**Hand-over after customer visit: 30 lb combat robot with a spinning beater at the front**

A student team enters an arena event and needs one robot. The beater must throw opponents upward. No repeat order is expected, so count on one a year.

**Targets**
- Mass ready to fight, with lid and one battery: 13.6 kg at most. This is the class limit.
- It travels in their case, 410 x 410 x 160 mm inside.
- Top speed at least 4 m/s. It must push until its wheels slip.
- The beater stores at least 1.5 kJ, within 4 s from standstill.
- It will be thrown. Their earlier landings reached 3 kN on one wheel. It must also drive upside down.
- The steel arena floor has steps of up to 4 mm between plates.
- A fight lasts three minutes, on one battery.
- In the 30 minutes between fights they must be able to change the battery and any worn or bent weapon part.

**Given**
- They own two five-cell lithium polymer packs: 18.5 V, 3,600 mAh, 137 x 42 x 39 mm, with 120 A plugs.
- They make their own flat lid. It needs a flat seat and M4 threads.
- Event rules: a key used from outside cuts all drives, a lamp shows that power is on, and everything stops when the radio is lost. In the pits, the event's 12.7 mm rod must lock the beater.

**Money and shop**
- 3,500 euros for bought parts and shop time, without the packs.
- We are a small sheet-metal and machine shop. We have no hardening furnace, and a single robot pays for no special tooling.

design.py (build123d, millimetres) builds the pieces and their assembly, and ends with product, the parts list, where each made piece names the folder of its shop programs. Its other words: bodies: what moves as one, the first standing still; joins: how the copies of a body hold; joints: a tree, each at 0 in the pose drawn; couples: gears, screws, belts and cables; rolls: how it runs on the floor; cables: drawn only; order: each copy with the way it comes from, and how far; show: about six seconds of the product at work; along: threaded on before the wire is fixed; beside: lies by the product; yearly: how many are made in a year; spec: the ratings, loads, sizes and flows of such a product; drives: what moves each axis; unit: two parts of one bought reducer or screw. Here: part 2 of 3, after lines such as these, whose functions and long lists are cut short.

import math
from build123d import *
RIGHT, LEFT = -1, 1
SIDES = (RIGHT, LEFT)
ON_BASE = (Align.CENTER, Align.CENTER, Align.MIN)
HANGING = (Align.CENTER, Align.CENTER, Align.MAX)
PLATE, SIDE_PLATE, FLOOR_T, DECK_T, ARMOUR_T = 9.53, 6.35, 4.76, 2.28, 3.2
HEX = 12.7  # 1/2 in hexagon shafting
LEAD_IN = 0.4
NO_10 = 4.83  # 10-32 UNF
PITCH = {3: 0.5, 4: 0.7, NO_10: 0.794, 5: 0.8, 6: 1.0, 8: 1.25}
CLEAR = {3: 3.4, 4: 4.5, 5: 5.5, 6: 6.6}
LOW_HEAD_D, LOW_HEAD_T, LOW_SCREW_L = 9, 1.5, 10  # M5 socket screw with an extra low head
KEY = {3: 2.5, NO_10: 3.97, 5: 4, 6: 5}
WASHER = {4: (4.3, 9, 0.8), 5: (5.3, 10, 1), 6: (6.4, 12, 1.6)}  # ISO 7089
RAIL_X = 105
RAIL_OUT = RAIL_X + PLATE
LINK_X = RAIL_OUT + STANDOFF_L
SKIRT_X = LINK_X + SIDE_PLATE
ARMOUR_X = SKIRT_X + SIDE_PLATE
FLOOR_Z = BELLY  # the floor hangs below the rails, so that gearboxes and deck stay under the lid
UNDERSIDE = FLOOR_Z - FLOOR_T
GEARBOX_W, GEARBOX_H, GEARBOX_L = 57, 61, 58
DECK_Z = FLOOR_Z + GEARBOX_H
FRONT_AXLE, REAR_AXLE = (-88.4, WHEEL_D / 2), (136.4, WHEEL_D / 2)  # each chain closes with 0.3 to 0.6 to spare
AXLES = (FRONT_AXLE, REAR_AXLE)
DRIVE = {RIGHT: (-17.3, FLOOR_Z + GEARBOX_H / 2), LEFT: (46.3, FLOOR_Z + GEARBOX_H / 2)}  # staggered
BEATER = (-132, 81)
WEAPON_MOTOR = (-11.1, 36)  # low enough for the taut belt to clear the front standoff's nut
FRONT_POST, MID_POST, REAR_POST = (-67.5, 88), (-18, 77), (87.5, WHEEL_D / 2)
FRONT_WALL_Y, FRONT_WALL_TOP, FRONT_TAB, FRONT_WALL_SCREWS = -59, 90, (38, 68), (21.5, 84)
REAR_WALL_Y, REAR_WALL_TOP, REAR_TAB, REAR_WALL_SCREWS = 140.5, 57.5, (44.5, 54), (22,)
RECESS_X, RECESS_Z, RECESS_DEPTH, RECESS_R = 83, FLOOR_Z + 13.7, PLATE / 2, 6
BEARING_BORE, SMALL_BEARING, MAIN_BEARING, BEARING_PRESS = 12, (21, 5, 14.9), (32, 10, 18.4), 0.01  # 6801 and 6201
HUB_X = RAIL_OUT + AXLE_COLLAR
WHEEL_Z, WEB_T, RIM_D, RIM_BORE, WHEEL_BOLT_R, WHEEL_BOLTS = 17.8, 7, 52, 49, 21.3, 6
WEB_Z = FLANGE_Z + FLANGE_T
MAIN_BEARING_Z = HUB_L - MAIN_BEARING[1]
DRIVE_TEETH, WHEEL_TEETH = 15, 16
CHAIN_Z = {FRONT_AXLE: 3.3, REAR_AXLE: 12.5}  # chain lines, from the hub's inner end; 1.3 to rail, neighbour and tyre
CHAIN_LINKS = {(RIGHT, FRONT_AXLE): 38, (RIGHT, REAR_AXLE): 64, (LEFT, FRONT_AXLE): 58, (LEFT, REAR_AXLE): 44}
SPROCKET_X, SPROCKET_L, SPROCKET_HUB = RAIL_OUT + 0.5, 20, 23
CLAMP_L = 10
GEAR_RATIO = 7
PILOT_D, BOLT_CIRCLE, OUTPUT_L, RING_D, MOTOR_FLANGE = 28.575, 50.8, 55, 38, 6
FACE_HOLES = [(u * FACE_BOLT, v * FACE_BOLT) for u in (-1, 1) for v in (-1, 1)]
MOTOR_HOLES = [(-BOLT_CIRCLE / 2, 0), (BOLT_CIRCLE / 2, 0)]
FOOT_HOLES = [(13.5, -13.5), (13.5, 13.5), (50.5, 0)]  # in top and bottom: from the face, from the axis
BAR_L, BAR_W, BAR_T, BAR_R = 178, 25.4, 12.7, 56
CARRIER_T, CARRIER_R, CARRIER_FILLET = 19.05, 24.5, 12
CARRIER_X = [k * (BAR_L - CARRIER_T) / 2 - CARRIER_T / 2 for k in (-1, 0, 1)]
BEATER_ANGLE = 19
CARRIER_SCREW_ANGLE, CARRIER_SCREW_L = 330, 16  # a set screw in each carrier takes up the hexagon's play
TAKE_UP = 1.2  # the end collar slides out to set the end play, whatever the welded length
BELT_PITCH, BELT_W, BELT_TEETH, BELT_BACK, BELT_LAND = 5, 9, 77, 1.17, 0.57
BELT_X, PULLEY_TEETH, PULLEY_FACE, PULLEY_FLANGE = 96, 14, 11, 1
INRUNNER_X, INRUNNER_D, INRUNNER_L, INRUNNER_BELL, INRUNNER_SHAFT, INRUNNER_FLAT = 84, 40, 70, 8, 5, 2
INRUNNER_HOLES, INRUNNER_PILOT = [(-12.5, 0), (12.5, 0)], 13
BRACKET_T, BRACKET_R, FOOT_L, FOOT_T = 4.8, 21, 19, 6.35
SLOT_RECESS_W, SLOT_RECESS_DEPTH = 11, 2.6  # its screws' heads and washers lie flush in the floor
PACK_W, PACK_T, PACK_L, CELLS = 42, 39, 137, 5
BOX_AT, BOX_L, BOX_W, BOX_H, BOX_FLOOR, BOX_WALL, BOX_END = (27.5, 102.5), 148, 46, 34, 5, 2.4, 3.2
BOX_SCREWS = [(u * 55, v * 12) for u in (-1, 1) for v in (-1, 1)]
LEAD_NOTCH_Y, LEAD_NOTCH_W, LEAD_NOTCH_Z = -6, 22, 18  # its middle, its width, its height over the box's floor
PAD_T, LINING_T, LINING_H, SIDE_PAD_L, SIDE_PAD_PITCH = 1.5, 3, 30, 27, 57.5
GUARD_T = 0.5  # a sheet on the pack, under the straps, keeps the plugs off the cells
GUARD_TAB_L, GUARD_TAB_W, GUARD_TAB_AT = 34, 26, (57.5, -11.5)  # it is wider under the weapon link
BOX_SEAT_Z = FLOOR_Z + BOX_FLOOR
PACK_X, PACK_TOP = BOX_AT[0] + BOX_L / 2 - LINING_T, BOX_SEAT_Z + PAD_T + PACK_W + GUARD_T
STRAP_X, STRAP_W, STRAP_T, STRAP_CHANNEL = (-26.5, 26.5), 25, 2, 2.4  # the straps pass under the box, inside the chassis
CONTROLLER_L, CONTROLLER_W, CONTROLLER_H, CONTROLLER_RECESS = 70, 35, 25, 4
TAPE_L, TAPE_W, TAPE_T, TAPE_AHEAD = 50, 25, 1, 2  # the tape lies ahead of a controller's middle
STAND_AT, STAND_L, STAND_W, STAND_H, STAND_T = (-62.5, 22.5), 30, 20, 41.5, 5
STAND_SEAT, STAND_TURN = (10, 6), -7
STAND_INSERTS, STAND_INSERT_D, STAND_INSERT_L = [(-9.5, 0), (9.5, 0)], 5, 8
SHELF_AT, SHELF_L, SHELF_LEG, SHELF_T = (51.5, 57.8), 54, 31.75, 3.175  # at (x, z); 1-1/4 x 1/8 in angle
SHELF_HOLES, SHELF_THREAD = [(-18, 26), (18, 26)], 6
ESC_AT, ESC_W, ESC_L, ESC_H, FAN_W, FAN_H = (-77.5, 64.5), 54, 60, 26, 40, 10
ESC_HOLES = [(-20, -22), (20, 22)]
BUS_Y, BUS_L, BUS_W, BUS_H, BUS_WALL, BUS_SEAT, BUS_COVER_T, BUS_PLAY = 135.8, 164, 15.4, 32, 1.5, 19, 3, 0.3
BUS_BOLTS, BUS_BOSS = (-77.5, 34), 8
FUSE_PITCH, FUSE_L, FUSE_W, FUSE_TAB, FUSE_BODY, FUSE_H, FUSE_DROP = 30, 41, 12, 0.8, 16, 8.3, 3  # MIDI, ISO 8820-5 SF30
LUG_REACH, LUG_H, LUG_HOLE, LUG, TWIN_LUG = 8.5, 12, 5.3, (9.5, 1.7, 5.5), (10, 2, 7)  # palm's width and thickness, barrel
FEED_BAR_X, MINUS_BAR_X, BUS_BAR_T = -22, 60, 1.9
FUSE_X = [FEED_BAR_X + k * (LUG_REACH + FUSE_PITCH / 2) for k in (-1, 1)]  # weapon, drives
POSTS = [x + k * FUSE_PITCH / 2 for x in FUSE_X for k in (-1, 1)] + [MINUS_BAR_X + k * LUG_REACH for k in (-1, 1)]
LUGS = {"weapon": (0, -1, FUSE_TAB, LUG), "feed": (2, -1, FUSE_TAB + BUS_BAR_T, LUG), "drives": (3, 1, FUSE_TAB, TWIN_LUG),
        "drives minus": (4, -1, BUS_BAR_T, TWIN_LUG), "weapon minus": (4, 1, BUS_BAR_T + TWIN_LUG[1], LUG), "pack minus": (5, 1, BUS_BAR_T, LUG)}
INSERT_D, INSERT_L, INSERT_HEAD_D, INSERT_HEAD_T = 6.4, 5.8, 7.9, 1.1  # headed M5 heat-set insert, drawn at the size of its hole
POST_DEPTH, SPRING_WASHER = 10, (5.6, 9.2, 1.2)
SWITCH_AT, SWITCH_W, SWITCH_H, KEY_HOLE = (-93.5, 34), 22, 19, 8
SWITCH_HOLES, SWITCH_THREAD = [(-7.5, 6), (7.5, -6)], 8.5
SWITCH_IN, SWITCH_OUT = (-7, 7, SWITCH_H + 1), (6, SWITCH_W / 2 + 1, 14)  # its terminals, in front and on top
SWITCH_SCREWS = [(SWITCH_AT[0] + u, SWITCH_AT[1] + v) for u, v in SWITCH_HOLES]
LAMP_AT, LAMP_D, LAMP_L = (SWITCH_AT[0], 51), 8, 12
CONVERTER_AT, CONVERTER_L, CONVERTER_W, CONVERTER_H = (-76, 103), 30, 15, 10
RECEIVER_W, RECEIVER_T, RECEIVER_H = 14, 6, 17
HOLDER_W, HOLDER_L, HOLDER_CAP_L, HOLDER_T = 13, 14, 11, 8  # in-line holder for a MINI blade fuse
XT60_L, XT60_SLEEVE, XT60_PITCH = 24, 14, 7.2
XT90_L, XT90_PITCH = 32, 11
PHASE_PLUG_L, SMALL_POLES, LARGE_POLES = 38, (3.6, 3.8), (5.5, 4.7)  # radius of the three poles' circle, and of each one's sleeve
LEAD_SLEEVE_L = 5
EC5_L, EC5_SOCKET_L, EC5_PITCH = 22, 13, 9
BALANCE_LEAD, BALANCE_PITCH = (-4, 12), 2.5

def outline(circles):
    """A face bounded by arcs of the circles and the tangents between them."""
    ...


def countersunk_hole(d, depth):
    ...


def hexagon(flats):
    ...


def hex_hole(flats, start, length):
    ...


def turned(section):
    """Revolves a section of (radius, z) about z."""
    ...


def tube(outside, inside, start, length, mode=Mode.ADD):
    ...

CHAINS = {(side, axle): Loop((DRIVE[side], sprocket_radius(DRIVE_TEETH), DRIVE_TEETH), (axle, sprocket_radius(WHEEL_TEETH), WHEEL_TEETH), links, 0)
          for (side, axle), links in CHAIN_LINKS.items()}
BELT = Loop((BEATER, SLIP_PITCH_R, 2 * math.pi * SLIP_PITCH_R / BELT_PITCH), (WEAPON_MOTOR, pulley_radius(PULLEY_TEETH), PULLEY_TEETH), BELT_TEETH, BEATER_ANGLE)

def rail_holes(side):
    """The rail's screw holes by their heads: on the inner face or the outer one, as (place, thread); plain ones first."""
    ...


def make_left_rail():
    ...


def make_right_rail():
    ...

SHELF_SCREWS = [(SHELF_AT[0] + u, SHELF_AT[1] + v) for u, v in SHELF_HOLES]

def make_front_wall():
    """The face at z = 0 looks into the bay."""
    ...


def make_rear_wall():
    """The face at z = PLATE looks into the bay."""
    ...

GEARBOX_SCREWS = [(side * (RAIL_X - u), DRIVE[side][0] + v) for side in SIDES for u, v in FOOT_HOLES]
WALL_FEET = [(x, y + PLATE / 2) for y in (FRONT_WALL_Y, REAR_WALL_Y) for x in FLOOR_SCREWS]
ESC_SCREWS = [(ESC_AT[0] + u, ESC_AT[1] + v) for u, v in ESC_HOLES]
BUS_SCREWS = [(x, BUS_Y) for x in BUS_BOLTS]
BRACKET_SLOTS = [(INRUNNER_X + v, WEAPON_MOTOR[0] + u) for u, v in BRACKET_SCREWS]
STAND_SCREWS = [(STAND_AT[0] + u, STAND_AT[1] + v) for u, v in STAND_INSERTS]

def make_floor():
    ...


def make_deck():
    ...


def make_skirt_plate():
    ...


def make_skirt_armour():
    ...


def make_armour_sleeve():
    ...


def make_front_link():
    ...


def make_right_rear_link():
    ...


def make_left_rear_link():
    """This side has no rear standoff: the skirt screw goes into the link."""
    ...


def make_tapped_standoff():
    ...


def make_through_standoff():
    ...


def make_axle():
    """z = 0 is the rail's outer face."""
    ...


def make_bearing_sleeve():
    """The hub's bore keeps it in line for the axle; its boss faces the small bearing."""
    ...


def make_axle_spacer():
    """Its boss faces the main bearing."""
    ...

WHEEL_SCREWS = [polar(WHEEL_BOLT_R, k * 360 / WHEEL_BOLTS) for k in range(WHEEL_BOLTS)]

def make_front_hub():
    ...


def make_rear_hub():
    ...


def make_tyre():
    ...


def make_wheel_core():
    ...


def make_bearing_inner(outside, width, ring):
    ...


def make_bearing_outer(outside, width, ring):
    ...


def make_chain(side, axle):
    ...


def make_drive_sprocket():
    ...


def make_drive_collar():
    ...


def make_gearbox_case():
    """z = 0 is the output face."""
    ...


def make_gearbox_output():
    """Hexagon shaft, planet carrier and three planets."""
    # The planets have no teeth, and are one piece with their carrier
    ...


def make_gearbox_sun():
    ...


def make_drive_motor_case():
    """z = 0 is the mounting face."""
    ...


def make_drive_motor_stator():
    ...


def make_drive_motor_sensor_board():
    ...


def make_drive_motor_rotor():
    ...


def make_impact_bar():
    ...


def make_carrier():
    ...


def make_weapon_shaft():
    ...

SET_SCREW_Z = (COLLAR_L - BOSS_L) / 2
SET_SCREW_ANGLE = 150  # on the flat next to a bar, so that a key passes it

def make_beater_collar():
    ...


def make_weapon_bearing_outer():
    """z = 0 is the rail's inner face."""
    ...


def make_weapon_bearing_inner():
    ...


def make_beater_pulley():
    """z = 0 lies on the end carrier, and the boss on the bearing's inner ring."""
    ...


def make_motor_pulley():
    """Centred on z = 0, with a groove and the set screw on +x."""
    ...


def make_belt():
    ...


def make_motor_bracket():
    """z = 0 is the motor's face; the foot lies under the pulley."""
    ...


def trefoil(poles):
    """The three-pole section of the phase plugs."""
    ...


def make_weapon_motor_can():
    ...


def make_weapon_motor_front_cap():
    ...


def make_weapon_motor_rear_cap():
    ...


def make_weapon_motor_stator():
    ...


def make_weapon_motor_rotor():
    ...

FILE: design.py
# ---- Power bus. Each post clamps its lugs on the head of a brass insert, so that no plastic lies in a joint; every lead comes off with a key.
def make_bus_base():
    """Its back reaches into the rear wall's recess."""
    ledge, inside = RECESS_Z + BUS_PLAY - FLOOR_Z, BUS_W - 2 * BUS_WALL
    with BuildPart() as part:
        with BuildSketch(Plane.XZ) as front:
            with Locations((0, ledge)):
                Rectangle(BUS_L, BUS_H - ledge, align=(Align.CENTER, Align.MIN))
            fillet(front.vertices().group_by(Axis.Y)[0], RECESS_R)
        extrude(amount=BUS_W / 2, both=True)
        with Locations((0, -BUS_W / 2)):
            Box(BUS_L, REAR_WALL_Y - BUS_PLAY - BUS_Y + BUS_W / 2, BUS_H, align=(Align.CENTER, Align.MIN, Align.MIN))
        with BuildSketch(Plane.XY.offset(BUS_SEAT - INSERT_HEAD_T)):
            Rectangle(BUS_L - 2 * BUS_WALL, inside)
            with Locations([(x, 0) for x in BUS_BOLTS]):
                Rectangle(BUS_BOSS, BUS_W, mode=Mode.SUBTRACT)
        extrude(amount=BUS_H, mode=Mode.SUBTRACT)
        with Locations([(x, 0, BUS_SEAT) for x in FUSE_X]):
            Box(FUSE_BODY + 4 * BUS_PLAY, inside, FUSE_DROP + BUS_PLAY, align=HANGING, mode=Mode.SUBTRACT)
        with Locations([(x, 0, BUS_SEAT) for x in POSTS]):
            Hole(INSERT_D / 2, POST_DEPTH)
        with Locations([(x, 0) for x in BUS_BOLTS]):
            Hole(CLEAR[4] / 2)
    return part.part


def make_bus_cover():
    """Its slots are open to the front, so that it goes on over the fitted leads."""
    with BuildPart() as part:
        with BuildSketch():
            RectangleRounded(BUS_L, BUS_W, 1)
            with Locations([(x, 0) for x in BUS_BOLTS]):
                Circle(CLEAR[4] / 2, mode=Mode.SUBTRACT)
            for post, side, _, size in LUGS.values():
                with Locations((POSTS[post] + side * LUG_REACH, size[2] / 2 + BUS_PLAY)):
                    RectangleRounded(size[2] + (2.2 if size == TWIN_LUG else 1), BUS_W, 1.5, align=(Align.CENTER, Align.MAX), mode=Mode.SUBTRACT)
        extrude(amount=BUS_COVER_T)
    return part.part


def bus_bar_blank():
    with BuildSketch() as sketch:
        SlotCenterToCenter(2 * LUG_REACH, FUSE_W - 1)
        with GridLocations(2 * LUG_REACH, 0, 2, 1):
            Circle(CLEAR[5] / 2, mode=Mode.SUBTRACT)
    return sketch.sketch


def make_bus_bar():
    with BuildPart() as part:
        extrude(bus_bar_blank(), BUS_BAR_T)
    return part.part


def post_stack(post):
    """The height of all that a post clamps."""
    return max([below + size[1] for on, _, below, size in LUGS.values() if on == post], default=FUSE_TAB + BUS_BAR_T)


# ---- Battery box
def make_battery_box():
    """The leads leave at -x."""
    with BuildPart() as part:
        block(BOX_L + 2 * BOX_END, BOX_W + 2 * BOX_WALL, BOX_FLOOR + BOX_H, 3)
        with Locations((0, 0, BOX_FLOOR)):
            Box(BOX_L, BOX_W, BOX_H, align=ON_BASE, mode=Mode.SUBTRACT)
        chamfer(part.faces().sort_by(Axis.Z)[-1].inner_wires()[0].edges(), 2 * LEAD_IN)
        with BuildSketch(Plane.YZ.offset(-BOX_L / 2)):
            with Locations((LEAD_NOTCH_Y, BOX_FLOOR + LEAD_NOTCH_Z)):
                RectangleRounded(LEAD_NOTCH_W, BOX_H, 3, align=(Align.CENTER, Align.MIN))
        extrude(amount=BOX_END, both=True, mode=Mode.SUBTRACT)
        with Locations([(x, 0) for x in STRAP_X]):
            Box(STRAP_W + 1, BOX_W, STRAP_CHANNEL, align=ON_BASE, mode=Mode.SUBTRACT)
            with GridLocations(0, (BOX_W + PACK_T) / 2, 1, 2):
                Box(STRAP_W + 1, (BOX_W - PACK_T) / 2, BOX_FLOOR, align=ON_BASE, mode=Mode.SUBTRACT)
        with Locations([(*at, BOX_FLOOR) for at in BOX_SCREWS]):
            countersunk_hole(4, BOX_FLOOR)
    return part.part


def battery_pad_blank():
    with BuildSketch() as sketch:
        RectangleRounded(BOX_L - 2 * LINING_T, PACK_T - 1, 3)
    return sketch.sketch


def side_pad_blank():
    with BuildSketch() as sketch:
        RectangleRounded(SIDE_PAD_L, LINING_H, 2, align=(Align.CENTER, Align.MIN))
    return sketch.sketch


def end_pad_blank():
    with BuildSketch() as sketch:
        RectangleRounded(BOX_W - 1, LINING_H + PAD_T, 2, align=(Align.CENTER, Align.MIN))
        with Locations((LEAD_NOTCH_Y, LEAD_NOTCH_Z)):
            RectangleRounded(LEAD_NOTCH_W, BOX_H, 3, align=(Align.CENTER, Align.MIN), mode=Mode.SUBTRACT)
    return sketch.sketch


def battery_guard_blank():
    with BuildSketch() as sketch:
        RectangleRounded(PACK_L, PACK_T, 1)
        with Locations(GUARD_TAB_AT):
            RectangleRounded(GUARD_TAB_L, GUARD_TAB_W, 1)
    return sketch.sketch


def pad(blank, thickness):
    with BuildPart() as part:
        extrude(blank, thickness)
    return part.part


def make_battery_pad():
    return pad(battery_pad_blank(), PAD_T)


def make_side_pad():
    return pad(side_pad_blank(), LINING_T)


def make_end_pad():
    return pad(end_pad_blank(), LINING_T)


def make_battery_guard():
    return pad(battery_guard_blank(), GUARD_T)


# ---- Seats of the drive controllers
def make_controller_stand():
    """z = 0 lies on the floor; the seat overhangs the weapon's leads."""
    with BuildPart() as part:
        block(STAND_L, STAND_W, STAND_H, 2)
        with BuildSketch(Plane.XZ):
            with Locations((0, STAND_INSERT_L + STAND_T)):
                RectangleRounded(STAND_L - 2 * STAND_T, STAND_H - STAND_INSERT_L - 2 * STAND_T, 3, align=(Align.CENTER, Align.MIN))
        extrude(amount=STAND_W / 2, both=True, mode=Mode.SUBTRACT)
        with BuildSketch(Plane.XY.offset(STAND_H)):
            with Locations(STAND_SEAT):
                RectangleRounded(TAPE_L, TAPE_W, 1, rotation=STAND_TURN)
        extrude(amount=-STAND_T)
        with Locations([Plane(at, z_dir=(0, 0, -1)) for at in STAND_INSERTS]):
            CounterSinkHole(STAND_INSERT_D / 2, STAND_INSERT_D / 2 + LEAD_IN, STAND_INSERT_L + 1, 90)
    return part.part


def make_controller_shelf():
    """y = 0 lies on the front wall."""
    with BuildPart() as part:
        with BuildSketch(Plane.YZ):
            Rectangle(SHELF_LEG, SHELF_T, align=Align.MIN)
            Rectangle(SHELF_T, SHELF_LEG, align=Align.MIN)
        extrude(amount=SHELF_L / 2, both=True)
        with Locations([Plane((u, SHELF_T, v), z_dir=(0, 1, 0)) for u, v in SHELF_HOLES]):
            countersunk_hole(3, SHELF_T)
    return part.part


# ---- Electrics (bought)
def block(length, width, height, radius, start=0):
    with BuildSketch(Plane.XY.offset(start)) as sketch:
        RectangleRounded(length, width, radius)
    extrude(sketch.sketch, height)


def make_battery():
    """Five pouch cells in shrink film, standing on z = 0."""
    with BuildPart() as part:
        with BuildSketch():
            with GridLocations(0, PACK_T / CELLS, 1, CELLS):
                RectangleRounded(PACK_W, PACK_T / CELLS, 1.5)
            Rectangle(PACK_W - 2, PACK_T - 3)
        extrude(amount=PACK_L - 3)
    return part.part


def make_battery_cap():
    with BuildPart() as part:
        block(PACK_W, PACK_T, 3, 1.5, PACK_L - 3)
        fillet(part.edges().group_by(Axis.Z)[-1], 1.2)
    return part.part


def make_balance_plug():
    with BuildPart() as part:
        Box(17, 6, 13, align=ON_BASE)
        with Locations((0, 0, 13)):
            with GridLocations(BALANCE_PITCH, 0, CELLS + 1, 1):
                Box(1.4, 2.4, 6, align=HANGING, mode=Mode.SUBTRACT)
    return part.part


def make_battery_plug():
    """EC5: the leads enter at z = 0."""
    with BuildPart() as part:
        block(2 * EC5_PITCH + 2, 10, EC5_L / 2, 3)
        with Locations((-EC5_PITCH / 2, 0), (EC5_PITCH / 2, 0)):
            Cylinder(4, EC5_L + 8, align=ON_BASE)
            with Locations((0, 0, EC5_L + 8)):
                Hole(2.5, 12)
    return part.part


def make_battery_socket():
    with BuildPart() as part:
        block(2 * EC5_PITCH + 2, 10, EC5_L / 2 + EC5_SOCKET_L, 3, EC5_L / 2)
        with Locations((-EC5_PITCH / 2, 0), (EC5_PITCH / 2, 0)):
            Cylinder(3.98, EC5_L + 8, align=ON_BASE, mode=Mode.SUBTRACT)
    return part.part


def make_battery_strap():
    """z = 0 is the roof of the box's channel."""
    height = BOX_FLOOR - STRAP_CHANNEL + PAD_T + PACK_W + GUARD_T
    with BuildPart() as part:
        with BuildSketch(Plane.YZ):
            with Locations((0, height / 2)):
                RectangleRounded(PACK_T + 2 * STRAP_T, height + 2 * STRAP_T, STRAP_T)
                Rectangle(PACK_T, height, mode=Mode.SUBTRACT)
        extrude(amount=STRAP_W / 2, both=True)
        with BuildSketch(Plane.XZ.offset(PACK_T / 2 + STRAP_T)):  # buckle, in front of the pack
            with Locations((0, height - 5)):
                RectangleRounded(STRAP_W + 6, 9, 2)
        extrude(amount=3)
    return part.part


def make_controller_case():
    """Supply and signal enter at -x, the motor's leads leave at +x."""
    with BuildPart() as part:
        Box(CONTROLLER_L, CONTROLLER_W, CONTROLLER_H, align=ON_BASE)
        chamfer(part.edges().filter_by(Axis.X), 3)
        chamfer([*part.faces().sort_by(Axis.X)[0].edges(), *part.faces().sort_by(Axis.X)[-1].edges()], 1.2)
        with Locations((0, 0, 3)):
            Box(CONTROLLER_L - 12, CONTROLLER_W - 6, CONTROLLER_H - 5, align=ON_BASE, mode=Mode.SUBTRACT)
        with GridLocations(CONTROLLER_L, 0, 2, 1):
            Box(2 * CONTROLLER_RECESS, 21, CONTROLLER_H, align=ON_BASE, mode=Mode.SUBTRACT)
        for end, y, width in ((-1, -5, 9), (1, 0, 15)):  # sockets for the signal and sensor leads
            with Locations((end * (CONTROLLER_L / 2 - CONTROLLER_RECESS + 1.5), y, 19)):
                Box(3, width, 6)
                Box(3, width - 2, 4, mode=Mode.SUBTRACT)
        with Locations((0, 0, CONTROLLER_H)):
            with GridLocations(44, CONTROLLER_W, 2, 2):  # notches for cable ties
                Box(6, 7, 3.6, mode=Mode.SUBTRACT)
            with Locations((17, 0)):  # data port
                Box(5.6, 14, 6, mode=Mode.SUBTRACT)
            with Locations((-16, -5)):  # mode button
                Hole(1.2, 3)
            with Locations((-16, 6), (27, -4), (27, 4)):  # status lights
                Hole(0.6, 3)
    return part.part


def make_controller_board():
    with BuildPart() as part:
        block(CONTROLLER_L - 12, CONTROLLER_W - 6, 1.6, 1, 8)
        with Locations((0, 0, 8)):
            with GridLocations(12, 12, 3, 2):  # transistors of the three half bridges
                Box(6, 7, 2, align=HANGING)
        with Locations((-4, -7, 9.6), (-4, 7, 9.6)):  # capacitors
            Cylinder(5, 11, align=ON_BASE)
        with Locations((17, 0, 9.6)):  # data port
            Box(5.4, 13.8, CONTROLLER_H - 10.6, align=ON_BASE)
    return part.part


def make_controller_sleeve():
    """Shrunk over both supply leads."""
    with BuildPart() as part:
        with BuildSketch(Plane.YZ.offset(CONTROLLER_RECESS - CONTROLLER_L / 2)):
            with Locations((0, 10)):
                SlotOverall(15, 7.6)
        extrude(amount=-LEAD_SLEEVE_L)
    return part.part


def make_controller_tape():
    with BuildPart() as part:
        block(TAPE_L, TAPE_W, TAPE_T, 1)
    return part.part


def make_weapon_controller_case():
    with BuildPart() as part:
        block(ESC_W, ESC_L, ESC_H, 4)
        with Locations((0, 0, 8)):
            Box(ESC_W - 6, ESC_L - 6, ESC_H - 11, align=ON_BASE, mode=Mode.SUBTRACT)
        with Locations((0, -ESC_L / 2, 14)):  # sensor port
            Box(11, 8, 4, mode=Mode.SUBTRACT)
        with Locations((0, 0, ESC_H)):
            with GridLocations(4.75, 0, 9, 1):  # heat sink
                Box(2, FAN_W, 5, align=ON_BASE)
        with Locations([Plane(at, z_dir=(0, 0, -1)) for at in ESC_HOLES]):
            Hole(3 / 2, 7)
    return part.part


def make_weapon_controller_board():
    with BuildPart() as part:
        block(ESC_W - 6, ESC_L - 6, 1.6, 1, 8)
        with Locations((0, -6, 9.6)):
            with GridLocations(13, 9, 3, 4):  # transistors
                Box(7, 6, 2, align=ON_BASE)
        with Locations((0, 20, 9.6)):
            with GridLocations(11, 0, 4, 1):  # capacitors
                Cylinder(5, 12.5, align=ON_BASE)
    return part.part


def make_weapon_controller_fan():
    with BuildPart() as part:
        block(FAN_W, FAN_W, FAN_H, 3, ESC_H + 5)
        tube(FAN_W - 3, 16, ESC_H + 5, FAN_H, Mode.SUBTRACT)
        with Locations((0, 0, ESC_H + 5 + FAN_H / 2)):
            with PolarLocations(13.2, 7):
                Box(11.6, 8, 1, rotation=(35, 0, 0))
    return part.part


def make_weapon_controller_guard():
    with BuildPart() as part:
        with BuildSketch(Plane.XY.offset(ESC_H + 5 + FAN_H)):
            for turn in (0, 90):
                with Locations(Rot(0, 0, turn)):
                    with GridLocations(0, 6, 1, 2):
                        Rectangle(FAN_W - 1, 1.2)
        extrude(amount=1)
    return part.part


def make_main_switch():
    """z = 0 lies on the rear wall."""
    with BuildPart() as part:
        block(SWITCH_W, SWITCH_W, SWITCH_H, 2)
        with Locations(Plane(SWITCH_IN, z_dir=(0, 0, 1)), Plane(SWITCH_OUT, z_dir=(0, 1, 0))):
            Cylinder(3.5, 2, align=HANGING)
        with Locations([Plane(at, z_dir=(0, 0, -1)) for at in SWITCH_HOLES]):
            Hole(3 / 2, SWITCH_THREAD)
        tube(KEY_HOLE - 0.5, 0, -8, 8)
        hex_hole(4, -8, 5)
    return part.part


def make_fuse():
    """z = 0 is the underside of its tabs."""
    with BuildPart() as part:
        block(FUSE_L, FUSE_W - 2, FUSE_TAB, 2)
        block(FUSE_BODY, FUSE_W, FUSE_H, 1, -FUSE_DROP)
        with GridLocations(FUSE_PITCH, 0, 2, 1):
            Hole(LUG_HOLE / 2)
    return part.part


def make_lug(width, thickness, barrel):
    """Bent square: the lead stands upright beside the post."""
    with BuildPart() as part:
        with BuildSketch():
            add(outline([(0, 0, width / 2), (LUG_REACH, 0, barrel / 2 - 0.5)]))
            Circle(LUG_HOLE / 2, mode=Mode.SUBTRACT)
        extrude(amount=thickness)
        with Locations((LUG_REACH, 0)):
            Cylinder(barrel / 2, LUG_H, align=ON_BASE)
    return part.part


def make_lamp():
    """z = 0 is the rear wall's outer face."""
    with BuildPart() as part:
        tube(LAMP_D + 2, 0, -2, 2)
        fillet(part.edges().sort_by(Axis.Z)[0], 1.5)
        tube(LAMP_D, 0, 0, LAMP_L)
    return part.part


def make_radio_fuse():
    """The holder's body; both leads leave its top."""
    with BuildPart() as part:
        block(HOLDER_W - 1, HOLDER_T - 1, HOLDER_L, 2)
    return part.part


def make_radio_fuse_cap():
    with BuildPart() as part:
        block(HOLDER_W, HOLDER_T, HOLDER_CAP_L, 1, -HOLDER_CAP_L)
        chamfer(part.edges().group_by(Axis.Z)[0], 0.6)
        with Locations((0, HOLDER_T / 2, 3 - HOLDER_CAP_L)):  # latch windows
            with GridLocations(6, 0, 2, 1):
                Box(1, 2, 2.5, mode=Mode.SUBTRACT)
    return part.part


def make_converter():
    """The supply enters at +y."""
    with BuildPart() as part:
        block(CONVERTER_W, CONVERTER_L, CONVERTER_H, 2)
        fillet(part.edges().group_by(Axis.Z)[-1], 1)
    return part.part


def make_receiver():
    with BuildPart() as part:
        block(RECEIVER_W, RECEIVER_T, RECEIVER_H, 1.5)
    return part.part


def keyed_shell(width, height, start, length):
    """A two-pole plug's body along x, bevelled on its minus side."""
    with BuildSketch(Plane.YZ.offset(start)) as sketch:
        Rectangle(width, height)
        chamfer(sketch.vertices().group_by(Axis.X)[0], height / 3.5)
        fillet(sketch.vertices().group_by(Axis.X)[-1], 1)
    extrude(sketch.sketch, length)


def make_drive_plug():
    """XT60."""
    # Plug and socket are drawn as one
    with BuildPart() as part:
        keyed_shell(15.6, 8.2, -XT60_L / 2, XT60_L)
        with Locations((4, 0, 4.1), (4, 0, -4.1)):  # seam of the two halves
            Box(0.6, 16, 0.8, mode=Mode.SUBTRACT)
    return part.part


def make_plug_sleeve():
    with BuildPart() as part:
        with BuildSketch(Plane.YZ.offset(XT60_L / 2)):
            SlotOverall(15, 7.6)
        extrude(amount=XT60_SLEEVE)
    return part.part


def make_weapon_link():
    """XT90 socket with its loop plug in."""
    # Both are drawn as one
    with BuildPart() as part:
        keyed_shell(21, 10, -XT90_L / 2, XT90_L)
        with Locations((6, 0, 5), (6, 0, -5)):
            Box(0.6, 22, 0.8, mode=Mode.SUBTRACT)
        with BuildSketch(Plane.YZ.offset(XT90_L / 2)):  # the covered ends of its contacts
            with GridLocations(XT90_PITCH, 0, 2, 1):
                Circle(2.5)
        extrude(amount=5)
    return part.part


def make_phase_plug(poles):
    """Three poles."""
    # Plugs, sockets and the tape round them are drawn as one
    with BuildPart() as part:
        extrude(trefoil(poles), PHASE_PLUG_L / 2, both=True)
        chamfer([*part.edges().group_by(Axis.Z)[0], *part.edges().group_by(Axis.Z)[-1]], 1)
    return part.part


# ---- Fasteners
def shank(d, length):
    tube(d, 0, -length, length)


def make_cap_screw(d, length):
    """ISO 4762, or ASME B18.3 in the inch size"""
    with BuildPart() as part:
        tube({3: 5.5, NO_10: 7.92, 5: 8.5, 6: 10}[d], 0, 0, d)
        chamfer(part.edges().sort_by(Axis.Z)[-1], d / 12)
        shank(d, length)
        hex_hole(KEY[d], 0.45 * d, d)
    return part.part


def make_flat_screw(d, length):
    """ISO 10642"""
    with BuildPart() as part:
        turned([(0, 0), (0, -length), (d / 2, -length), (d / 2, -0.62 * d), (1.12 * d, 0)])
        hex_hole({3: 2, 4: 2.5, 5: 3, 6: 4}[d], -0.44 * d, d)
    return part.part


def make_low_screw():
    """M5, with an extra low head"""
    with BuildPart() as part:
        tube(LOW_HEAD_D, 0, 0, LOW_HEAD_T)
        fillet(part.edges().sort_by(Axis.Z)[-1], 0.8)
        shank(5, LOW_SCREW_L)
        hex_hole(3, -0.5, LOW_HEAD_T + 0.5)
    return part.part


def make_set_screw(d, length):
    """ISO 4026"""
    with BuildPart() as part:
        shank(d, length)
        chamfer(part.edges().sort_by(Axis.Z)[0], 0.12 * d)
        hex_hole(d / 2, -0.4 * length, length)
    return part.part


def make_washer(bore, outside, thickness):
    with BuildPart() as part:
        tube(outside, bore, 0, thickness)
    return part.part


def make_insert():
    """z = 0 is the top of its head."""
    with BuildPart() as part:
        tube(INSERT_HEAD_D, 5, -INSERT_HEAD_T, INSERT_HEAD_T)
        tube(INSERT_D, 5, -INSERT_HEAD_T - INSERT_L, INSERT_L)
    return part.part


def make_stand_insert():
    """Drawn at the size of its hole."""
    with BuildPart() as part:
        tube(STAND_INSERT_D, 4, -STAND_INSERT_L, STAND_INSERT_L)
    return part.part


def make_lock_nut(d):
    """ISO 10511"""
    flats, height = {4: (7, 3.2), 6: (10, 5.2)}[d]
    with BuildPart() as part:
        with BuildSketch():
            hexagon(flats)
        extrude(amount=height)
        tube(0.94 * flats, 0, height, 1.8)
        Hole(d / 2)
    return part.part


# ---- Where the pieces sit
def across(side, x, at, turn=0):
    """On the axis at (y, z), x out from the middle, with local z outward; turn is measured from +y toward +z."""
    return Plane((side * x, *at), x_dir=(0, 1, 0), z_dir=(side, 0, 0)).location * Rot(0, 0, side * turn)


def inward(side, x, at, turn=0):
    return across(side, x, at, turn) * Rot(180, 0, 0)


def upright(side, x, thickness):
    """A plate drawn in (y, z), with its inner face x out from the middle."""
    return Plane.YZ.offset(x if side == LEFT else -x - thickness).location


def under(at, depth=0):
    return Pos(*at, UNDERSIDE + depth) * Rot(180, 0, 0)


def radial(radius, z):
    """A set screw's top, on local +y."""
    return Pos(0, radius, z) * Rot(-90, 0, 0)


CORNERS = [(side, axle) for axle in AXLES for side in SIDES]
WHEELS = [across(side, HUB_X, axle, CHAINS[side, axle].phase) for side, axle in CORNERS]

GEARBOXES = [across(side, RAIL_X, DRIVE[side]) for side in SIDES]
MOTORS = [across(side, RAIL_X - GEARBOX_L, DRIVE[side]) for side in SIDES]
DRIVE_COLLARS = [across(side, SPROCKET_X + SPROCKET_L, DRIVE[side], 30 - 30 * side) for side in SIDES]
DRUM = across(LEFT, 0, BEATER, BEATER_ANGLE)
CARRIER_SCREWS = [DRUM * Pos(0, 0, x) * Rot(0, 0, CARRIER_SCREW_ANGLE - 90) * radial(HEX / 2 + CARRIER_SCREW_L, CARRIER_T / 2) for x in CARRIER_X]
BEATER_COLLARS = [DRUM * Pos(0, 0, x) * Rot(0, 0, SET_SCREW_ANGLE - 90) * Rot(0, 180, 0) for x in (CARRIER_X[0] - TAKE_UP, *CARRIER_X[1:])]
INRUNNER = across(LEFT, INRUNNER_X, WEAPON_MOTOR)
SMALL_PULLEY = across(LEFT, BELT_X, WEAPON_MOTOR, BELT.phase + 4 * 360 / PULLEY_TEETH)
FRONT_FACE = Plane.XZ.offset(-FRONT_WALL_Y - PLATE).location
REAR_FACE = Plane.XZ.offset(-REAR_WALL_Y - PLATE).location
SWITCH, LAMP = REAR_FACE * Pos(*SWITCH_AT, PLATE), REAR_FACE * Pos(LAMP_AT)
CONVERTER = Pos(*CONVERTER_AT, FLOOR_Z) * Rot(0, 0, 90)
BUS = Pos(0, BUS_Y, FLOOR_Z)
BUS_SEATS = BUS * Pos(0, 0, BUS_SEAT)
LUG_PLACES = {name: BUS_SEATS * Pos(POSTS[post], 0, below) * Rot(0, 0, 90 - 90 * side) for name, (post, side, below, _) in LUGS.items()}
BOX = Pos(*BOX_AT, BOX_SEAT_Z)
ESC = Pos(*ESC_AT, FLOOR_Z)
STAND, SHELF = Pos(*STAND_AT, FLOOR_Z), Pos(SHELF_AT[0], FRONT_WALL_Y + PLATE, SHELF_AT[1])
TAPES = [STAND * Pos(*STAND_SEAT, STAND_H) * Rot(0, 0, STAND_TURN), SHELF * Pos(0, SHELF_LEG - TAPE_W / 2, SHELF_T)]  # right, left
CONTROLLERS = [place * Pos(0, TAPE_AHEAD, TAPE_T) * Rot(0, 0, turn) for place, turn in zip(TAPES, (0, 180))]
RECEIVER = BOX * Pos(-BOX_L / 2 - BOX_END - RECEIVER_T / 2, 14.5, BOX_H - RECEIVER_H) * Rot(0, 0, 90)
PACKS = [Plane((PACK_X, BOX_AT[1], BOX_SEAT_Z + PAD_T + PACK_W / 2), x_dir=(0, 0, -1), z_dir=(-1, 0, 0)).location, Pos(248, 131, 0) * Rot(0, 0, 21)]  # working, spare
PACK_PLUGS = [PACKS[0] * Pos(-7.5, 2, PACK_L + 10) * Rot(0, 4, 0), Plane((261, 92, 145), x_dir=(-0.7, -0.7, 0), z_dir=(0.7, -0.7, 0.1)).location]
BALANCE_PLUGS = [Pos(0, 0, 3.5) * PACKS[0] * Pos(*BALANCE_LEAD, PACK_L + 16), Pos(253, 134, 166) * Rot(0, 0, -15) * Rot(90, 0, 0)]
DRIVE_PLUGS = [Pos(-66, 112.5, 61.3) * Rot(0, 0, 15), Pos(6, 88, 64.6) * Rot(0, 0, 30)]  # right, left; the bus is on local +x
WEAPON_LINK = Pos(83.5, 89.5, PACK_TOP + 5)
RADIO_FUSE = Plane((-26, 102, PACK_TOP + HOLDER_T / 2), x_dir=(0, 1, 0), z_dir=(1, 0, 0)).location
RED_PLUG = Plane((-94, 66, 64.5), x_dir=(-1, 0.1, 0), z_dir=(0.1, 1, -0.15)).location
BLACK_PLUG = across(LEFT, 58, (7, 61))

if __name__ == "__main__":
    skirt, armour, front_link, tapped, through = make_skirt_plate(), make_skirt_armour(), make_front_link(), make_tapped_standoff(), make_through_standoff()
    armour_sleeve = make_armour_sleeve()
    axle_pin, sleeve, spacer, front_hub, rear_hub = make_axle(), make_bearing_sleeve(), make_axle_spacer(), make_front_hub(), make_rear_hub()
    tyre, core = make_tyre(), make_wheel_core()
    small_inner, small_outer, main_inner, main_outer = [ring(*size) for size in (SMALL_BEARING, MAIN_BEARING) for ring in (make_bearing_inner, make_bearing_outer)]
    case, output, sun, sprocket, drive_collar = make_gearbox_case(), make_gearbox_output(), make_gearbox_sun(), make_drive_sprocket(), make_drive_collar()
    motor, stator, sensor, rotor = make_drive_motor_case(), make_drive_motor_stator(), make_drive_motor_sensor_board(), make_drive_motor_rotor()
    bar, carrier, collar, hex_outer, hex_inner = make_impact_bar(), make_carrier(), make_beater_collar(), make_weapon_bearing_outer(), make_weapon_bearing_inner()
    pack, cap, balance, pack_plug, strap = make_battery(), make_battery_cap(), make_balance_plug(), make_battery_plug(), make_battery_strap()
    bus_bar, fuse, lug, twin_lug, insert = make_bus_bar(), make_fuse(), make_lug(*LUG), make_lug(*TWIN_LUG), make_insert()
    side_pad, end_pad, lead_sleeve = make_side_pad(), make_end_pad(), make_controller_sleeve()
    controller, board, tape, plug, plug_sleeve = make_controller_case(), make_controller_board(), make_controller_tape(), make_drive_plug(), make_plug_sleeve()
    cap_screw = {size: make_cap_screw(*size) for size in ((3, 12), (NO_10, 12.7), (5, 12), (5, 20), (6, 20), (6, 30), (6, 75))}
    flat_screw = {size: make_flat_screw(*size) for size in ((3, 8), (3, 10), (3, 16), (4, 10), (4, 12), (4, 50), (5, 12), (5, 20), (6, 20))}
    washer, spring_washer, nut = {d: make_washer(*WASHER[d]) for d in WASHER}, make_washer(*SPRING_WASHER), {d: make_lock_nut(d) for d in (4, 6)}
    low_screw, stand_insert = make_low_screw(), make_stand_insert()
    carrier_screw, long_set_screw, short_set_screw = make_set_screw(6, CARRIER_SCREW_L), make_set_screw(5, 8), make_set_screw(5, 6)
    post_seats = [BUS_SEATS * Pos(x, 0, post_stack(post)) for post, x in enumerate(POSTS)]
    skirt_seats = [across(side, ARMOUR_X + ARMOUR_T, at) for side, at in [*CORNERS, (RIGHT, MID_POST), (LEFT, MID_POST), (RIGHT, REAR_POST), (LEFT, REAR_POST)]]
    wheel_seats = [wheel * Pos(at.X, at.Y, WEB_Z + WEB_T) for wheel in WHEELS for at in WHEEL_SCREWS]
    bolt_seats = [across(side, SKIRT_X, FRONT_POST) for side in SIDES]
    on_washer, bus_top = Pos(0, 0, WASHER[6][2]), FLOOR_Z + BUS_H + BUS_COVER_T
    assembly = Compound(children=[
        Pos(0, 0, UNDERSIDE) * make_floor(),  # Floor-1
        upright(RIGHT, RAIL_X, PLATE) * make_right_rail(),  # Right rail-1
        upright(LEFT, RAIL_X, PLATE) * make_left_rail(),  # Left rail-1
        FRONT_FACE * make_front_wall(),  # Front wall-1
        REAR_FACE * make_rear_wall(),  # Rear wall-1
        Pos(0, 0, DECK_Z) * make_deck(),  # Deck-1
        *[upright(side, SKIRT_X, SIDE_PLATE) * skirt for side in SIDES],  # Skirt plate
        *[upright(side, ARMOUR_X, ARMOUR_T) * armour for side in SIDES],  # Skirt armour
        *[seat * Pos(0, 0, -ARMOUR_T) * armour_sleeve for seat in skirt_seats],  # Armour sleeve
        *[upright(side, LINK_X, SIDE_PLATE) * front_link for side in SIDES],  # Front link
        upright(RIGHT, LINK_X, SIDE_PLATE) * make_right_rear_link(),  # Right rear link-1
        upright(LEFT, LINK_X, SIDE_PLATE) * make_left_rear_link(),  # Left rear link-1
        *[across(side, RAIL_OUT, FRONT_POST) * through for side in SIDES],  # Through standoff
        *[across(side, RAIL_OUT, at) * tapped for side, at in ((RIGHT, MID_POST), (LEFT, MID_POST), (RIGHT, REAR_POST))],  # Tapped standoff
        *[across(side, RAIL_OUT, axle) * axle_pin for side, axle in CORNERS],  # Axle
        *[wheel * Pos(0, 0, MAIN_BEARING_Z) * Rot(180, 0, 0) * sleeve for wheel in WHEELS],  # Bearing sleeve
        *[inward(side, LINK_X, axle) * spacer for side, axle in CORNERS],  # Axle spacer
        *[wheel * front_hub for wheel in WHEELS[:2]],  # Front hub
        *[wheel * rear_hub for wheel in WHEELS[2:]],  # Rear hub
        *[wheel * tyre for wheel in WHEELS],  # Tyre
        *[wheel * core for wheel in WHEELS],  # Wheel core
        *[wheel * small_inner for wheel in WHEELS],  # Wheel bearing inner ring
        *[wheel * small_outer for wheel in WHEELS],  # Wheel bearing outer ring
        *[wheel * Pos(0, 0, MAIN_BEARING_Z) * main_inner for wheel in WHEELS],  # Main bearing inner ring
        *[wheel * Pos(0, 0, MAIN_BEARING_Z) * main_outer for wheel in WHEELS],  # Main bearing outer ring
        *[seat * cap_screw[3, 12] for seat in wheel_seats],  # Wheel screw
        *[place * case for place in GEARBOXES],  # Gearbox case
        *[place * output for place in GEARBOXES],  # Gearbox output
        *[place * Pos(0, 0, GEARBOX_L) * sun for place in MOTORS],  # Gearbox sun
        *[place * motor for place in MOTORS],  # Drive motor case
        *[place * stator for place in MOTORS],  # Drive motor stator
        *[place * sensor for place in MOTORS],  # Drive motor sensor board
        *[place * rotor for place in MOTORS],  # Drive motor rotor
        *[place * Pos(*at, MOTOR_FLANGE) * cap_screw[NO_10, 12.7] for place in MOTORS for at in MOTOR_HOLES],  # Drive motor screw
        *[across(side, SPROCKET_X, DRIVE[side]) * sprocket for side in SIDES],  # Drive sprocket
        *[place * drive_collar for place in DRIVE_COLLARS],  # Drive collar
        *[place * radial(HEX / 2 + 6, CLAMP_L / 2) * short_set_screw for place in DRIVE_COLLARS],  # Drive collar screw
        upright(RIGHT, HUB_X + CHAIN_Z[FRONT_AXLE], 0) * make_chain(RIGHT, FRONT_AXLE),  # Right front chain-1
        upright(LEFT, HUB_X + CHAIN_Z[FRONT_AXLE], 0) * make_chain(LEFT, FRONT_AXLE),  # Left front chain-1
        upright(RIGHT, HUB_X + CHAIN_Z[REAR_AXLE], 0) * make_chain(RIGHT, REAR_AXLE),  # Right rear chain-1
        upright(LEFT, HUB_X + CHAIN_Z[REAR_AXLE], 0) * make_chain(LEFT, REAR_AXLE),  # Left rear chain-1
        DRUM * make_weapon_shaft(),  # Weapon shaft-1
        *[DRUM * Pos(0, 0, x) * carrier for x in CARRIER_X],  # Carrier
        *[place * carrier_screw for place in CARRIER_SCREWS],  # Carrier screw
        *[DRUM * Rot(0, 0, turn) * Plane((0, BAR_R - BAR_T, 0), x_dir=(0, 0, 1), z_dir=(0, 1, 0)).location * bar for turn in (0, 180)],  # Impact bar
        *[place * collar for place in BEATER_COLLARS],  # Beater collar
        *[place * radial(HEX / 2 + 8, SET_SCREW_Z) * long_set_screw for place in BEATER_COLLARS],  # Beater collar screw
        DRUM * Pos(0, 0, BAR_L / 2) * make_beater_pulley(),  # Beater pulley-1
        *[across(side, RAIL_X, BEATER) * hex_outer for side in SIDES],  # Weapon bearing outer ring
        *[across(side, RAIL_X, BEATER, BEATER_ANGLE) * hex_inner for side in SIDES],  # Weapon bearing inner ring
        upright(LEFT, BELT_X, 0) * make_belt(),  # Belt-1
        INRUNNER * make_motor_bracket(),  # Motor bracket-1
        INRUNNER * make_weapon_motor_can(),  # Weapon motor can-1
        INRUNNER * make_weapon_motor_front_cap(),  # Weapon motor front cap-1
        INRUNNER * make_weapon_motor_rear_cap(),  # Weapon motor rear cap-1
        INRUNNER * make_weapon_motor_stator(),  # Weapon motor stator-1
        SMALL_PULLEY * Pos(0, 0, INRUNNER_X - BELT_X) * make_weapon_motor_rotor(),  # Weapon motor rotor-1
        SMALL_PULLEY * make_motor_pulley(),  # Motor pulley-1
        SMALL_PULLEY * Rot(0, 0, -90) * radial(INRUNNER_FLAT + 6, 0) * make_set_screw(4, 6),  # Pulley screw-1
        *[INRUNNER * Pos(*at, BRACKET_T) * flat_screw[4, 10] for at in INRUNNER_HOLES],  # Weapon motor screw
        *[under(at, SLOT_RECESS_DEPTH) * washer[5] for at in BRACKET_SLOTS],  # Bracket washer
        *[under(at, SLOT_RECESS_DEPTH - WASHER[5][2]) * low_screw for at in BRACKET_SLOTS],  # Bracket screw
        *[across(side, RAIL_OUT, at) * flat_screw[5, 20] for side in SIDES for at, _ in rail_holes(side)[2]],  # Rail screw
        *[across(side, RAIL_OUT, at) * cap_screw[5, 20] for side in SIDES for at, d in rail_holes(side)[0] if d == 5],  # Gearbox screw
        *[inward(side, RAIL_X, at) * flat_screw[6, 20] for side, at in [*CORNERS, (RIGHT, MID_POST), (RIGHT, REAR_POST)]],  # Axle screw
        inward(LEFT, RAIL_X, MID_POST) * cap_screw[6, 20],  # Standoff screw-1
        *[seat * washer[6] for seat in skirt_seats + bolt_seats],  # Skirt washer
        *[seat * on_washer * cap_screw[6, 30] for seat in skirt_seats[:-1]],  # Skirt screw
        skirt_seats[-1] * on_washer * cap_screw[6, 20],  # Link screw-1
        *[seat * on_washer * cap_screw[6, 75] for seat in bolt_seats],  # Standoff bolt
        *[inward(side, RAIL_X, FRONT_POST, 32) * nut[6] for side in SIDES],  # Standoff nut
        *[under(at) * flat_screw[4, 12] for at in WALL_FEET],  # Floor screw
        *[under(at) * flat_screw[5, 12] for at in GEARBOX_SCREWS],  # Gearbox foot screw
        *[Pos(*at, DECK_Z + DECK_T) * low_screw for at in GEARBOX_SCREWS],  # Deck screw
        BUS * make_bus_base(),  # Bus base-1
        *[BUS_SEATS * Pos(x, 0) * insert for x in POSTS],  # Bus insert
        *[BUS_SEATS * Pos(x, 0) * fuse for x in FUSE_X],  # Fuse
        *[BUS_SEATS * Pos(x, 0, z) * bus_bar for x, z in ((FEED_BAR_X, FUSE_TAB), (MINUS_BAR_X, 0))],  # Bus bar
        *[LUG_PLACES[name] * lug for name in LUGS if LUGS[name][-1] == LUG],  # Lug
        *[LUG_PLACES[name] * twin_lug for name in LUGS if LUGS[name][-1] == TWIN_LUG],  # Twin lug
        *[seat * spring_washer for seat in post_seats],  # Post washer
        *[seat * Pos(0, 0, SPRING_WASHER[2]) * cap_screw[5, 12] for seat in post_seats],  # Post screw
        BUS * Pos(0, 0, BUS_H) * make_bus_cover(),  # Bus cover-1
        *[under(at) * flat_screw[4, 50] for at in BUS_SCREWS],  # Bus bolt
        *[Pos(*at, bus_top) * washer[4] for at in BUS_SCREWS],  # Bus washer
        *[Pos(*at, bus_top + WASHER[4][2]) * nut[4] for at in BUS_SCREWS],  # Bus nut
        SWITCH * make_main_switch(),  # Main switch-1
        LAMP * make_lamp(),  # Power lamp-1
        RADIO_FUSE * make_radio_fuse(),  # Radio fuse-1
        RADIO_FUSE * make_radio_fuse_cap(),  # Radio fuse cap-1
        CONVERTER * make_converter(),  # Converter-1
        RECEIVER * make_receiver(),  # Receiver-1
        ESC * make_weapon_controller_case(),  # Weapon controller case-1
        ESC * make_weapon_controller_board(),  # Weapon controller board-1
        ESC * make_weapon_controller_fan(),  # Weapon controller fan-1
        ESC * make_weapon_controller_guard(),  # Weapon controller guard-1
        *[REAR_FACE * Pos(at) * Rot(180, 0, 0) * flat_screw[3, 16] for at in SWITCH_SCREWS],  # Switch screw
        *[under(at) * flat_screw[3, 10] for at in ESC_SCREWS],  # Weapon controller screw
        STAND * make_controller_stand(),  # Controller stand-1
        *[under(at, FLOOR_T) * stand_insert for at in STAND_SCREWS],  # Stand insert
        *[under(at) * flat_screw[4, 12] for at in STAND_SCREWS],  # Stand screw
        SHELF * make_controller_shelf(),  # Controller shelf-1
        *[FRONT_FACE * Pos(*at, -SHELF_T) * Rot(180, 0, 0) * flat_screw[3, 8] for at in SHELF_SCREWS],  # Shelf screw
        *[place * tape for place in TAPES],  # Controller tape
        *[place * controller for place in CONTROLLERS],  # Drive controller case
        *[place * board for place in CONTROLLERS],  # Drive controller board
        *[place * lead_sleeve for place in CONTROLLERS],  # Drive controller sleeve
        Pos(*BOX_AT, FLOOR_Z) * make_battery_box(),  # Battery box-1
        *[BOX * Pos(at) * flat_screw[4, 10] for at in BOX_SCREWS],  # Box screw
        BOX * make_battery_pad(),  # Battery pad-1
        *[BOX * Rot(0, 0, turn) * Plane.YZ.offset(-BOX_L / 2).location * end_pad for turn in (0, 180)],  # End pad
        *[BOX * Rot(0, 0, turn) * Pos(k * SIDE_PAD_PITCH, BOX_W / 2, PAD_T) * Rot(90, 0, 0) * side_pad for turn in (0, 180) for k in (-1, 0, 1)],  # Side pad
        *[place * pack for place in PACKS],  # Battery
        *[place * cap for place in PACKS],  # Battery cap
        *[place * balance for place in BALANCE_PLUGS],  # Balance plug
        *[place * pack_plug for place in PACK_PLUGS],  # Battery plug
        PACK_PLUGS[0] * make_battery_socket(),  # Battery socket-1
        Pos(PACK_X - PACK_L / 2, BOX_AT[1], PACK_TOP - GUARD_T) * make_battery_guard(),  # Battery guard-1
        *[BOX * Pos(x, 0, STRAP_CHANNEL - BOX_FLOOR) * strap for x in STRAP_X],  # Battery strap
        *[place * plug for place in DRIVE_PLUGS],  # Drive plug
        *[place * Rot(0, 0, turn) * plug_sleeve for place in DRIVE_PLUGS for turn in (0, 180)],  # Plug sleeve
        WEAPON_LINK * make_weapon_link(),  # Weapon link-1
        RED_PLUG * make_phase_plug(SMALL_POLES),  # Drive phase plug-1
        BLACK_PLUG * make_phase_plug(LARGE_POLES),  # Weapon phase plug-1
    ])


# ---- The product
def copies(name, *numbers):
    return [f"{name}-{n}" for n in numbers]


def wheel_screws(n):
    return [f"Wheel screw-{WHEEL_BOLTS * n - k}" for k in range(WHEEL_BOLTS)]


def made(name, material, finish):
    return {name: {"folder": name.lower().replace(" ", "_"), "material": material, "finish": finish}}


def bought(name, material, finish, grams, **more):
    return {"bought": name, "material": material, "finish": finish, "grams": grams, **more}


def screw(name):
    return {"bought": name, "finish": "blackened steel"}


def thread(d, start, way, depth, male=False):
    return {"male": male, "d": d, "pitch": PITCH[d], "from": list(start), "to": list(Vector(start) + Vector(way) * depth)}


def hinge(name, x, at, axis=(1, 0, 0)):
    return {"name": name, "type": "hinge", "on": "frame", "moves": name, "at": [x, *at], "axis": list(axis)}


def put(names, way, travel):
    return {"put": [names] if isinstance(names, str) else names, "from": list(way), "travel": travel}


def way_of(place, way):
    return list((place * Pos(way)).position - place.position)


def terminal(place, at, way):
    """Where a lead leaves a piece, and in which direction."""
    return (place * Pos(at)).position, Vector(way_of(place, way)).normalized()


def lead(d, colour, start, end, bends=()):
    """From terminal to terminal; at each bend it follows the arc through its neighbours."""
    points = [start[0], *map(Vector, bends), end[0]]
    chords = [(b - a) / (b - a).length ** 2 for a, b in zip(points, points[1:])]
    ways = [start[1], *[(a + b).normalized() for a, b in zip(chords, chords[1:])], -end[1]]
    return {"d": d, "finish": f"{colour} plastic", "through": [["frame", list(p), list(w)] for p, w in zip(points, ways)]}


UP, DOWN, AHEAD, BEHIND, TO_LEFT, TO_RIGHT = (0, 0, 1), (0, 0, -1), (0, -1, 0), (0, 1, 0), (1, 0, 0), (-1, 0, 0)
ALUMINIUM, SIDE_NAME = "aluminium 6061-T6", {RIGHT: "right", LEFT: "left"}
WHEEL_NAMES = [f"{SIDE_NAME[side]} {'front' if axle == FRONT_AXLE else 'rear'} wheel" for side, axle in CORNERS]
CHAIN_NAMES = [name.capitalize().replace("wheel", "chain") for name in WHEEL_NAMES]
HUBS = [*copies("Front hub", 1, 2), *copies("Rear hub", 1, 2)]

GEARBOX = f"planetary gearbox {GEAR_RATIO}:1, 57 mm, 1/2 in hexagon output"
OUTRUNNER = "enclosed brushless outrunner motor 60 x 58, 473 rpm/V, with Hall sensors (NEO)"
WEAPON = "brushless inrunner motor 40 x 70, 1500 rpm/V, 22 V, 150 A"
SPARK = "brushless motor controller 24 V, 60 A continuous, 100 A peak (SPARK MAX)"
MAMBA = "brushless speed controller 8S, 200 A, with fan, and with limits for phase and supply current"
LIPO = "lithium polymer battery 5S, 18.5 V, 3600 mAh, 60C, with leads"
XT60 = "XT60 plug and socket, 60 A, with sleeves"
WHEEL = "wheel 73 x 20.3, rubber 60 A on a polypropylene core"
RADIO_HOLDER = "in-line holder with MINI blade fuse, 32 V 2 A"
HEX_BEARING = "flanged ball bearing FR8-2RS, 1/2 in hexagon bore"
LOW_SCREW = bought(f"socket screw M5 x {LOW_SCREW_L}, extra low head {LOW_HEAD_D} x {LOW_HEAD_T}, with thread lock", "steel", "blackened steel", 2,
                   threads=[thread(5, (0, 0, 0), DOWN, LOW_SCREW_L, male=True)])

PIECES = {
    **{k: v for name in ("Floor", "Right rail", "Left rail", "Front wall", "Rear wall", "Deck", "Skirt plate", "Front link", "Right rear link", "Left rear link", "Through standoff",
                         "Tapped standoff", "Bearing sleeve", "Axle spacer", "Armour sleeve", "Motor bracket", "Controller shelf") for k, v in made(name, ALUMINIUM, "aluminium").items()},
    **made("Skirt armour", "HDPE", "#2c2c2e plastic"),
    **made("Axle", "alloy steel 42CrMo4", "steel"),
    **made("Front hub", "steel C45", "blackened steel"),
    **made("Rear hub", "steel C45", "blackened steel"),
    **made("Weapon shaft", "alloy steel 42CrMo4", "steel"),
    **made("Carrier", "structural steel S355", "#4d463c steel"),
    **made("Impact bar", "wear steel 450 HB", "#b5ae98 steel"),
    **made("Beater collar", "steel C45", "steel"),
    **made("Beater pulley", ALUMINIUM, "black anodised"),
    **made("Bus bar", "copper", "copper"),
    **made("Bus base", "PA12", "grey plastic"),
    **made("Bus cover", "PA12", "grey plastic"),
    **made("Battery box", "PA12", "white plastic"),
    **made("Controller stand", "PA12", "grey plastic"),
    **made("Battery pad", "foam", "grey foam"),
    **made("Side pad", "foam", "grey foam"),
    **made("End pad", "foam", "grey foam"),
    **made("Battery guard", "PC", "black plastic"),
    "Tyre": bought(WHEEL, "rubber", "black rubber", 50),
    "Wheel core": bought(WHEEL, "PP", "black plastic", 16),
    "Wheel bearing inner ring": {"bought": "BEARING 6801"},
    "Wheel bearing outer ring": {"bought": "BEARING 6801"},
    "Main bearing inner ring": {"bought": "BEARING 6201"},
    "Main bearing outer ring": {"bought": "BEARING 6201"},
    "Gearbox case": bought(GEARBOX, "aluminium", "aluminium", 360, threads=[
        *[thread(5, (*at, 0), DOWN, 13) for at in FACE_HOLES], *[thread(5, (v, k * GEARBOX_H / 2, -u), (0, -k, 0), 9) for u, v in FOOT_HOLES for k in (-1, 1)]]),
    "Gearbox output": bought(GEARBOX, "steel", "blackened steel", 185),
    "Gearbox sun": bought(GEARBOX, "steel", "steel", 45),
    "Drive motor case": bought(OUTRUNNER, "aluminium", "black anodised", 120, threads=[thread(NO_10, (*at, 0), DOWN, 8) for at in MOTOR_HOLES]),
    "Drive motor stator": bought(OUTRUNNER, "copper on silicon steel", "copper", 160),
    "Drive motor sensor board": bought(OUTRUNNER, "FR4", "green plastic", 5),
    "Drive motor rotor": bought(OUTRUNNER, "steel", "steel", 140),
    "Drive sprocket": bought(f"double sprocket ANSI 25, {DRIVE_TEETH} teeth, 1/2 in hexagon bore", "steel", "blackened steel", 55),
    "Drive collar": bought("shaft collar, 1/2 in hexagon bore", "steel", "blackened steel", 25, threads=[thread(5, (0, HEX / 2 + 6, CLAMP_L / 2), AHEAD, 6)]),
    **{name: bought(f"roller chain ANSI 25, {CHAIN_LINKS[corner]} pitches, riveted endless", "steel", "grey steel", round(0.88 * CHAIN_LINKS[corner])) for name, corner in zip(CHAIN_NAMES, CORNERS)},
    "Motor pulley": bought(f"timing pulley HTD 5M, {PULLEY_TEETH} teeth, bore 5", "steel", "steel", 32, threads=[thread(4, (8.3, 0, 0), TO_RIGHT, 5.8)]),
    "Belt": bought(f"timing belt HTD 5M, {BELT_W} wide, endless, {BELT_TEETH * BELT_PITCH} long", "rubber", "black rubber", 12, flexible=True),
    "Weapon bearing outer ring": bought(HEX_BEARING, "steel", "steel", 17),
    "Weapon bearing inner ring": bought(HEX_BEARING, "steel", "steel", 8),
    "Weapon motor can": bought(WEAPON, "aluminium", "#7fd060 paint", 35),
    "Weapon motor front cap": bought(WEAPON, "aluminium", "black anodised", 28, threads=[thread(4, (*at, 0), DOWN, 7) for at in INRUNNER_HOLES]),
    "Weapon motor rear cap": bought(WEAPON, "aluminium", "black anodised", 30),
    "Weapon motor stator": bought(WEAPON, "copper on silicon steel", "copper", 230),
    "Weapon motor rotor": bought(WEAPON, "steel", "steel", 95),
    "Main switch": bought("main power switch, 48 V 200 A, worked by a hexagon key", "PA6", "black plastic", 30, threads=[thread(3, (*at, 0), UP, SWITCH_THREAD) for at in SWITCH_HOLES]),
    "Fuse": bought("bolt-down fuse MIDI, 32 V 60 A", "PA6", "yellow plastic", 4),
    "Lug": bought("crimp lug 6 mm2, M5, bent 90 degrees", "copper", "tin", 3),
    "Twin lug": bought("crimp lug 10 mm2, M5, bent 90 degrees", "copper", "tin", 5),
    "Power lamp": bought("panel indicator lamp M8, LED, 24 V DC 0.3 W, with a 1 A fuse soldered into its red lead under shrink sleeve", "brass", "red plastic", 4, threads=[thread(LAMP_D, (0, 0, 0), UP, LAMP_L, male=True)]),
    "Radio fuse": bought(RADIO_HOLDER, "PVC", "black plastic", 3),
    "Radio fuse cap": bought(RADIO_HOLDER, "PA6", "#e4dfc8 plastic", 1),
    "Converter": bought("step-down converter, 7 to 25 V in, 5 V 3 A out, self-adhesive", "PVC", "black plastic", 11),
    "Receiver": bought("radio receiver 2.4 GHz, 5 V, three pulse outputs with failsafe, self-adhesive", "ABS", "black plastic", 5),
    "Weapon controller case": bought(MAMBA, "aluminium", "black anodised", 95, threads=[thread(3, (*at, 0), UP, 7) for at in ESC_HOLES]),
    "Weapon controller board": bought(MAMBA, "FR4", "green plastic", 50),
    "Weapon controller fan": bought(MAMBA, "ABS", "black plastic", 14),
    "Weapon controller guard": bought(MAMBA, "steel", "steel", 2),
    "Controller tape": bought("double-sided foam mounting tape 50 x 25", "foam", "grey foam", 1),
    "Drive controller case": bought(SPARK, "ABS", "white plastic", 45),
    "Drive controller board": bought(SPARK, "FR4", "black plastic", 67),
    "Drive controller sleeve": bought(SPARK, "PVC", "black plastic", 1),
    "Battery": bought(LIPO, "aluminium foil", "#77746f plastic", 475),
    "Battery cap": bought(LIPO, "PVC", "black plastic", 5),
    "Balance plug": bought("JST XH plug, six poles", "PA6", "white plastic", 2),
    "Battery plug": bought("EC5 plug, 120 A", "PA6", "#1f35a8 plastic", 8),
    "Battery socket": bought("EC5 socket, 120 A", "PA6", "#1f35a8 plastic", 8),
    "Battery strap": bought("hook-and-loop cinch strap 25 x 300, with buckle", "fabric", "#55534f fabric", 9, flexible=True),
    "Drive plug": bought(XT60, "PA6", "#f0c22c plastic", 8),
    "Plug sleeve": bought(XT60, "PVC", "black plastic", 1),
    "Weapon link": bought("XT90 socket with removable loop plug, 90 A, 180 A peak", "PA6", "#e8b42c plastic", 16),
    "Drive phase plug": bought("three-pole plug and socket, 60 A, 90 A peak", "PA6", "#d0261e plastic", 12),
    "Weapon phase plug": bought("three 6.5 mm bullet plugs and sockets, 200 A, in sleeves", "PVC", "black plastic", 26),
    "Wheel screw": screw("ISO4762 M3x12"),

    "Drive motor screw": bought("socket cap screw 10-32 x 1/2 in", "steel", "blackened steel", 3, threads=[thread(NO_10, (0, 0, 0), DOWN, 12.7, male=True)]),
    "Drive collar screw": screw("ISO4026 M5x6"),
    "Beater collar screw": screw("ISO4026 M5x8"),
    "Carrier screw": screw("ISO4026 M6x16"),
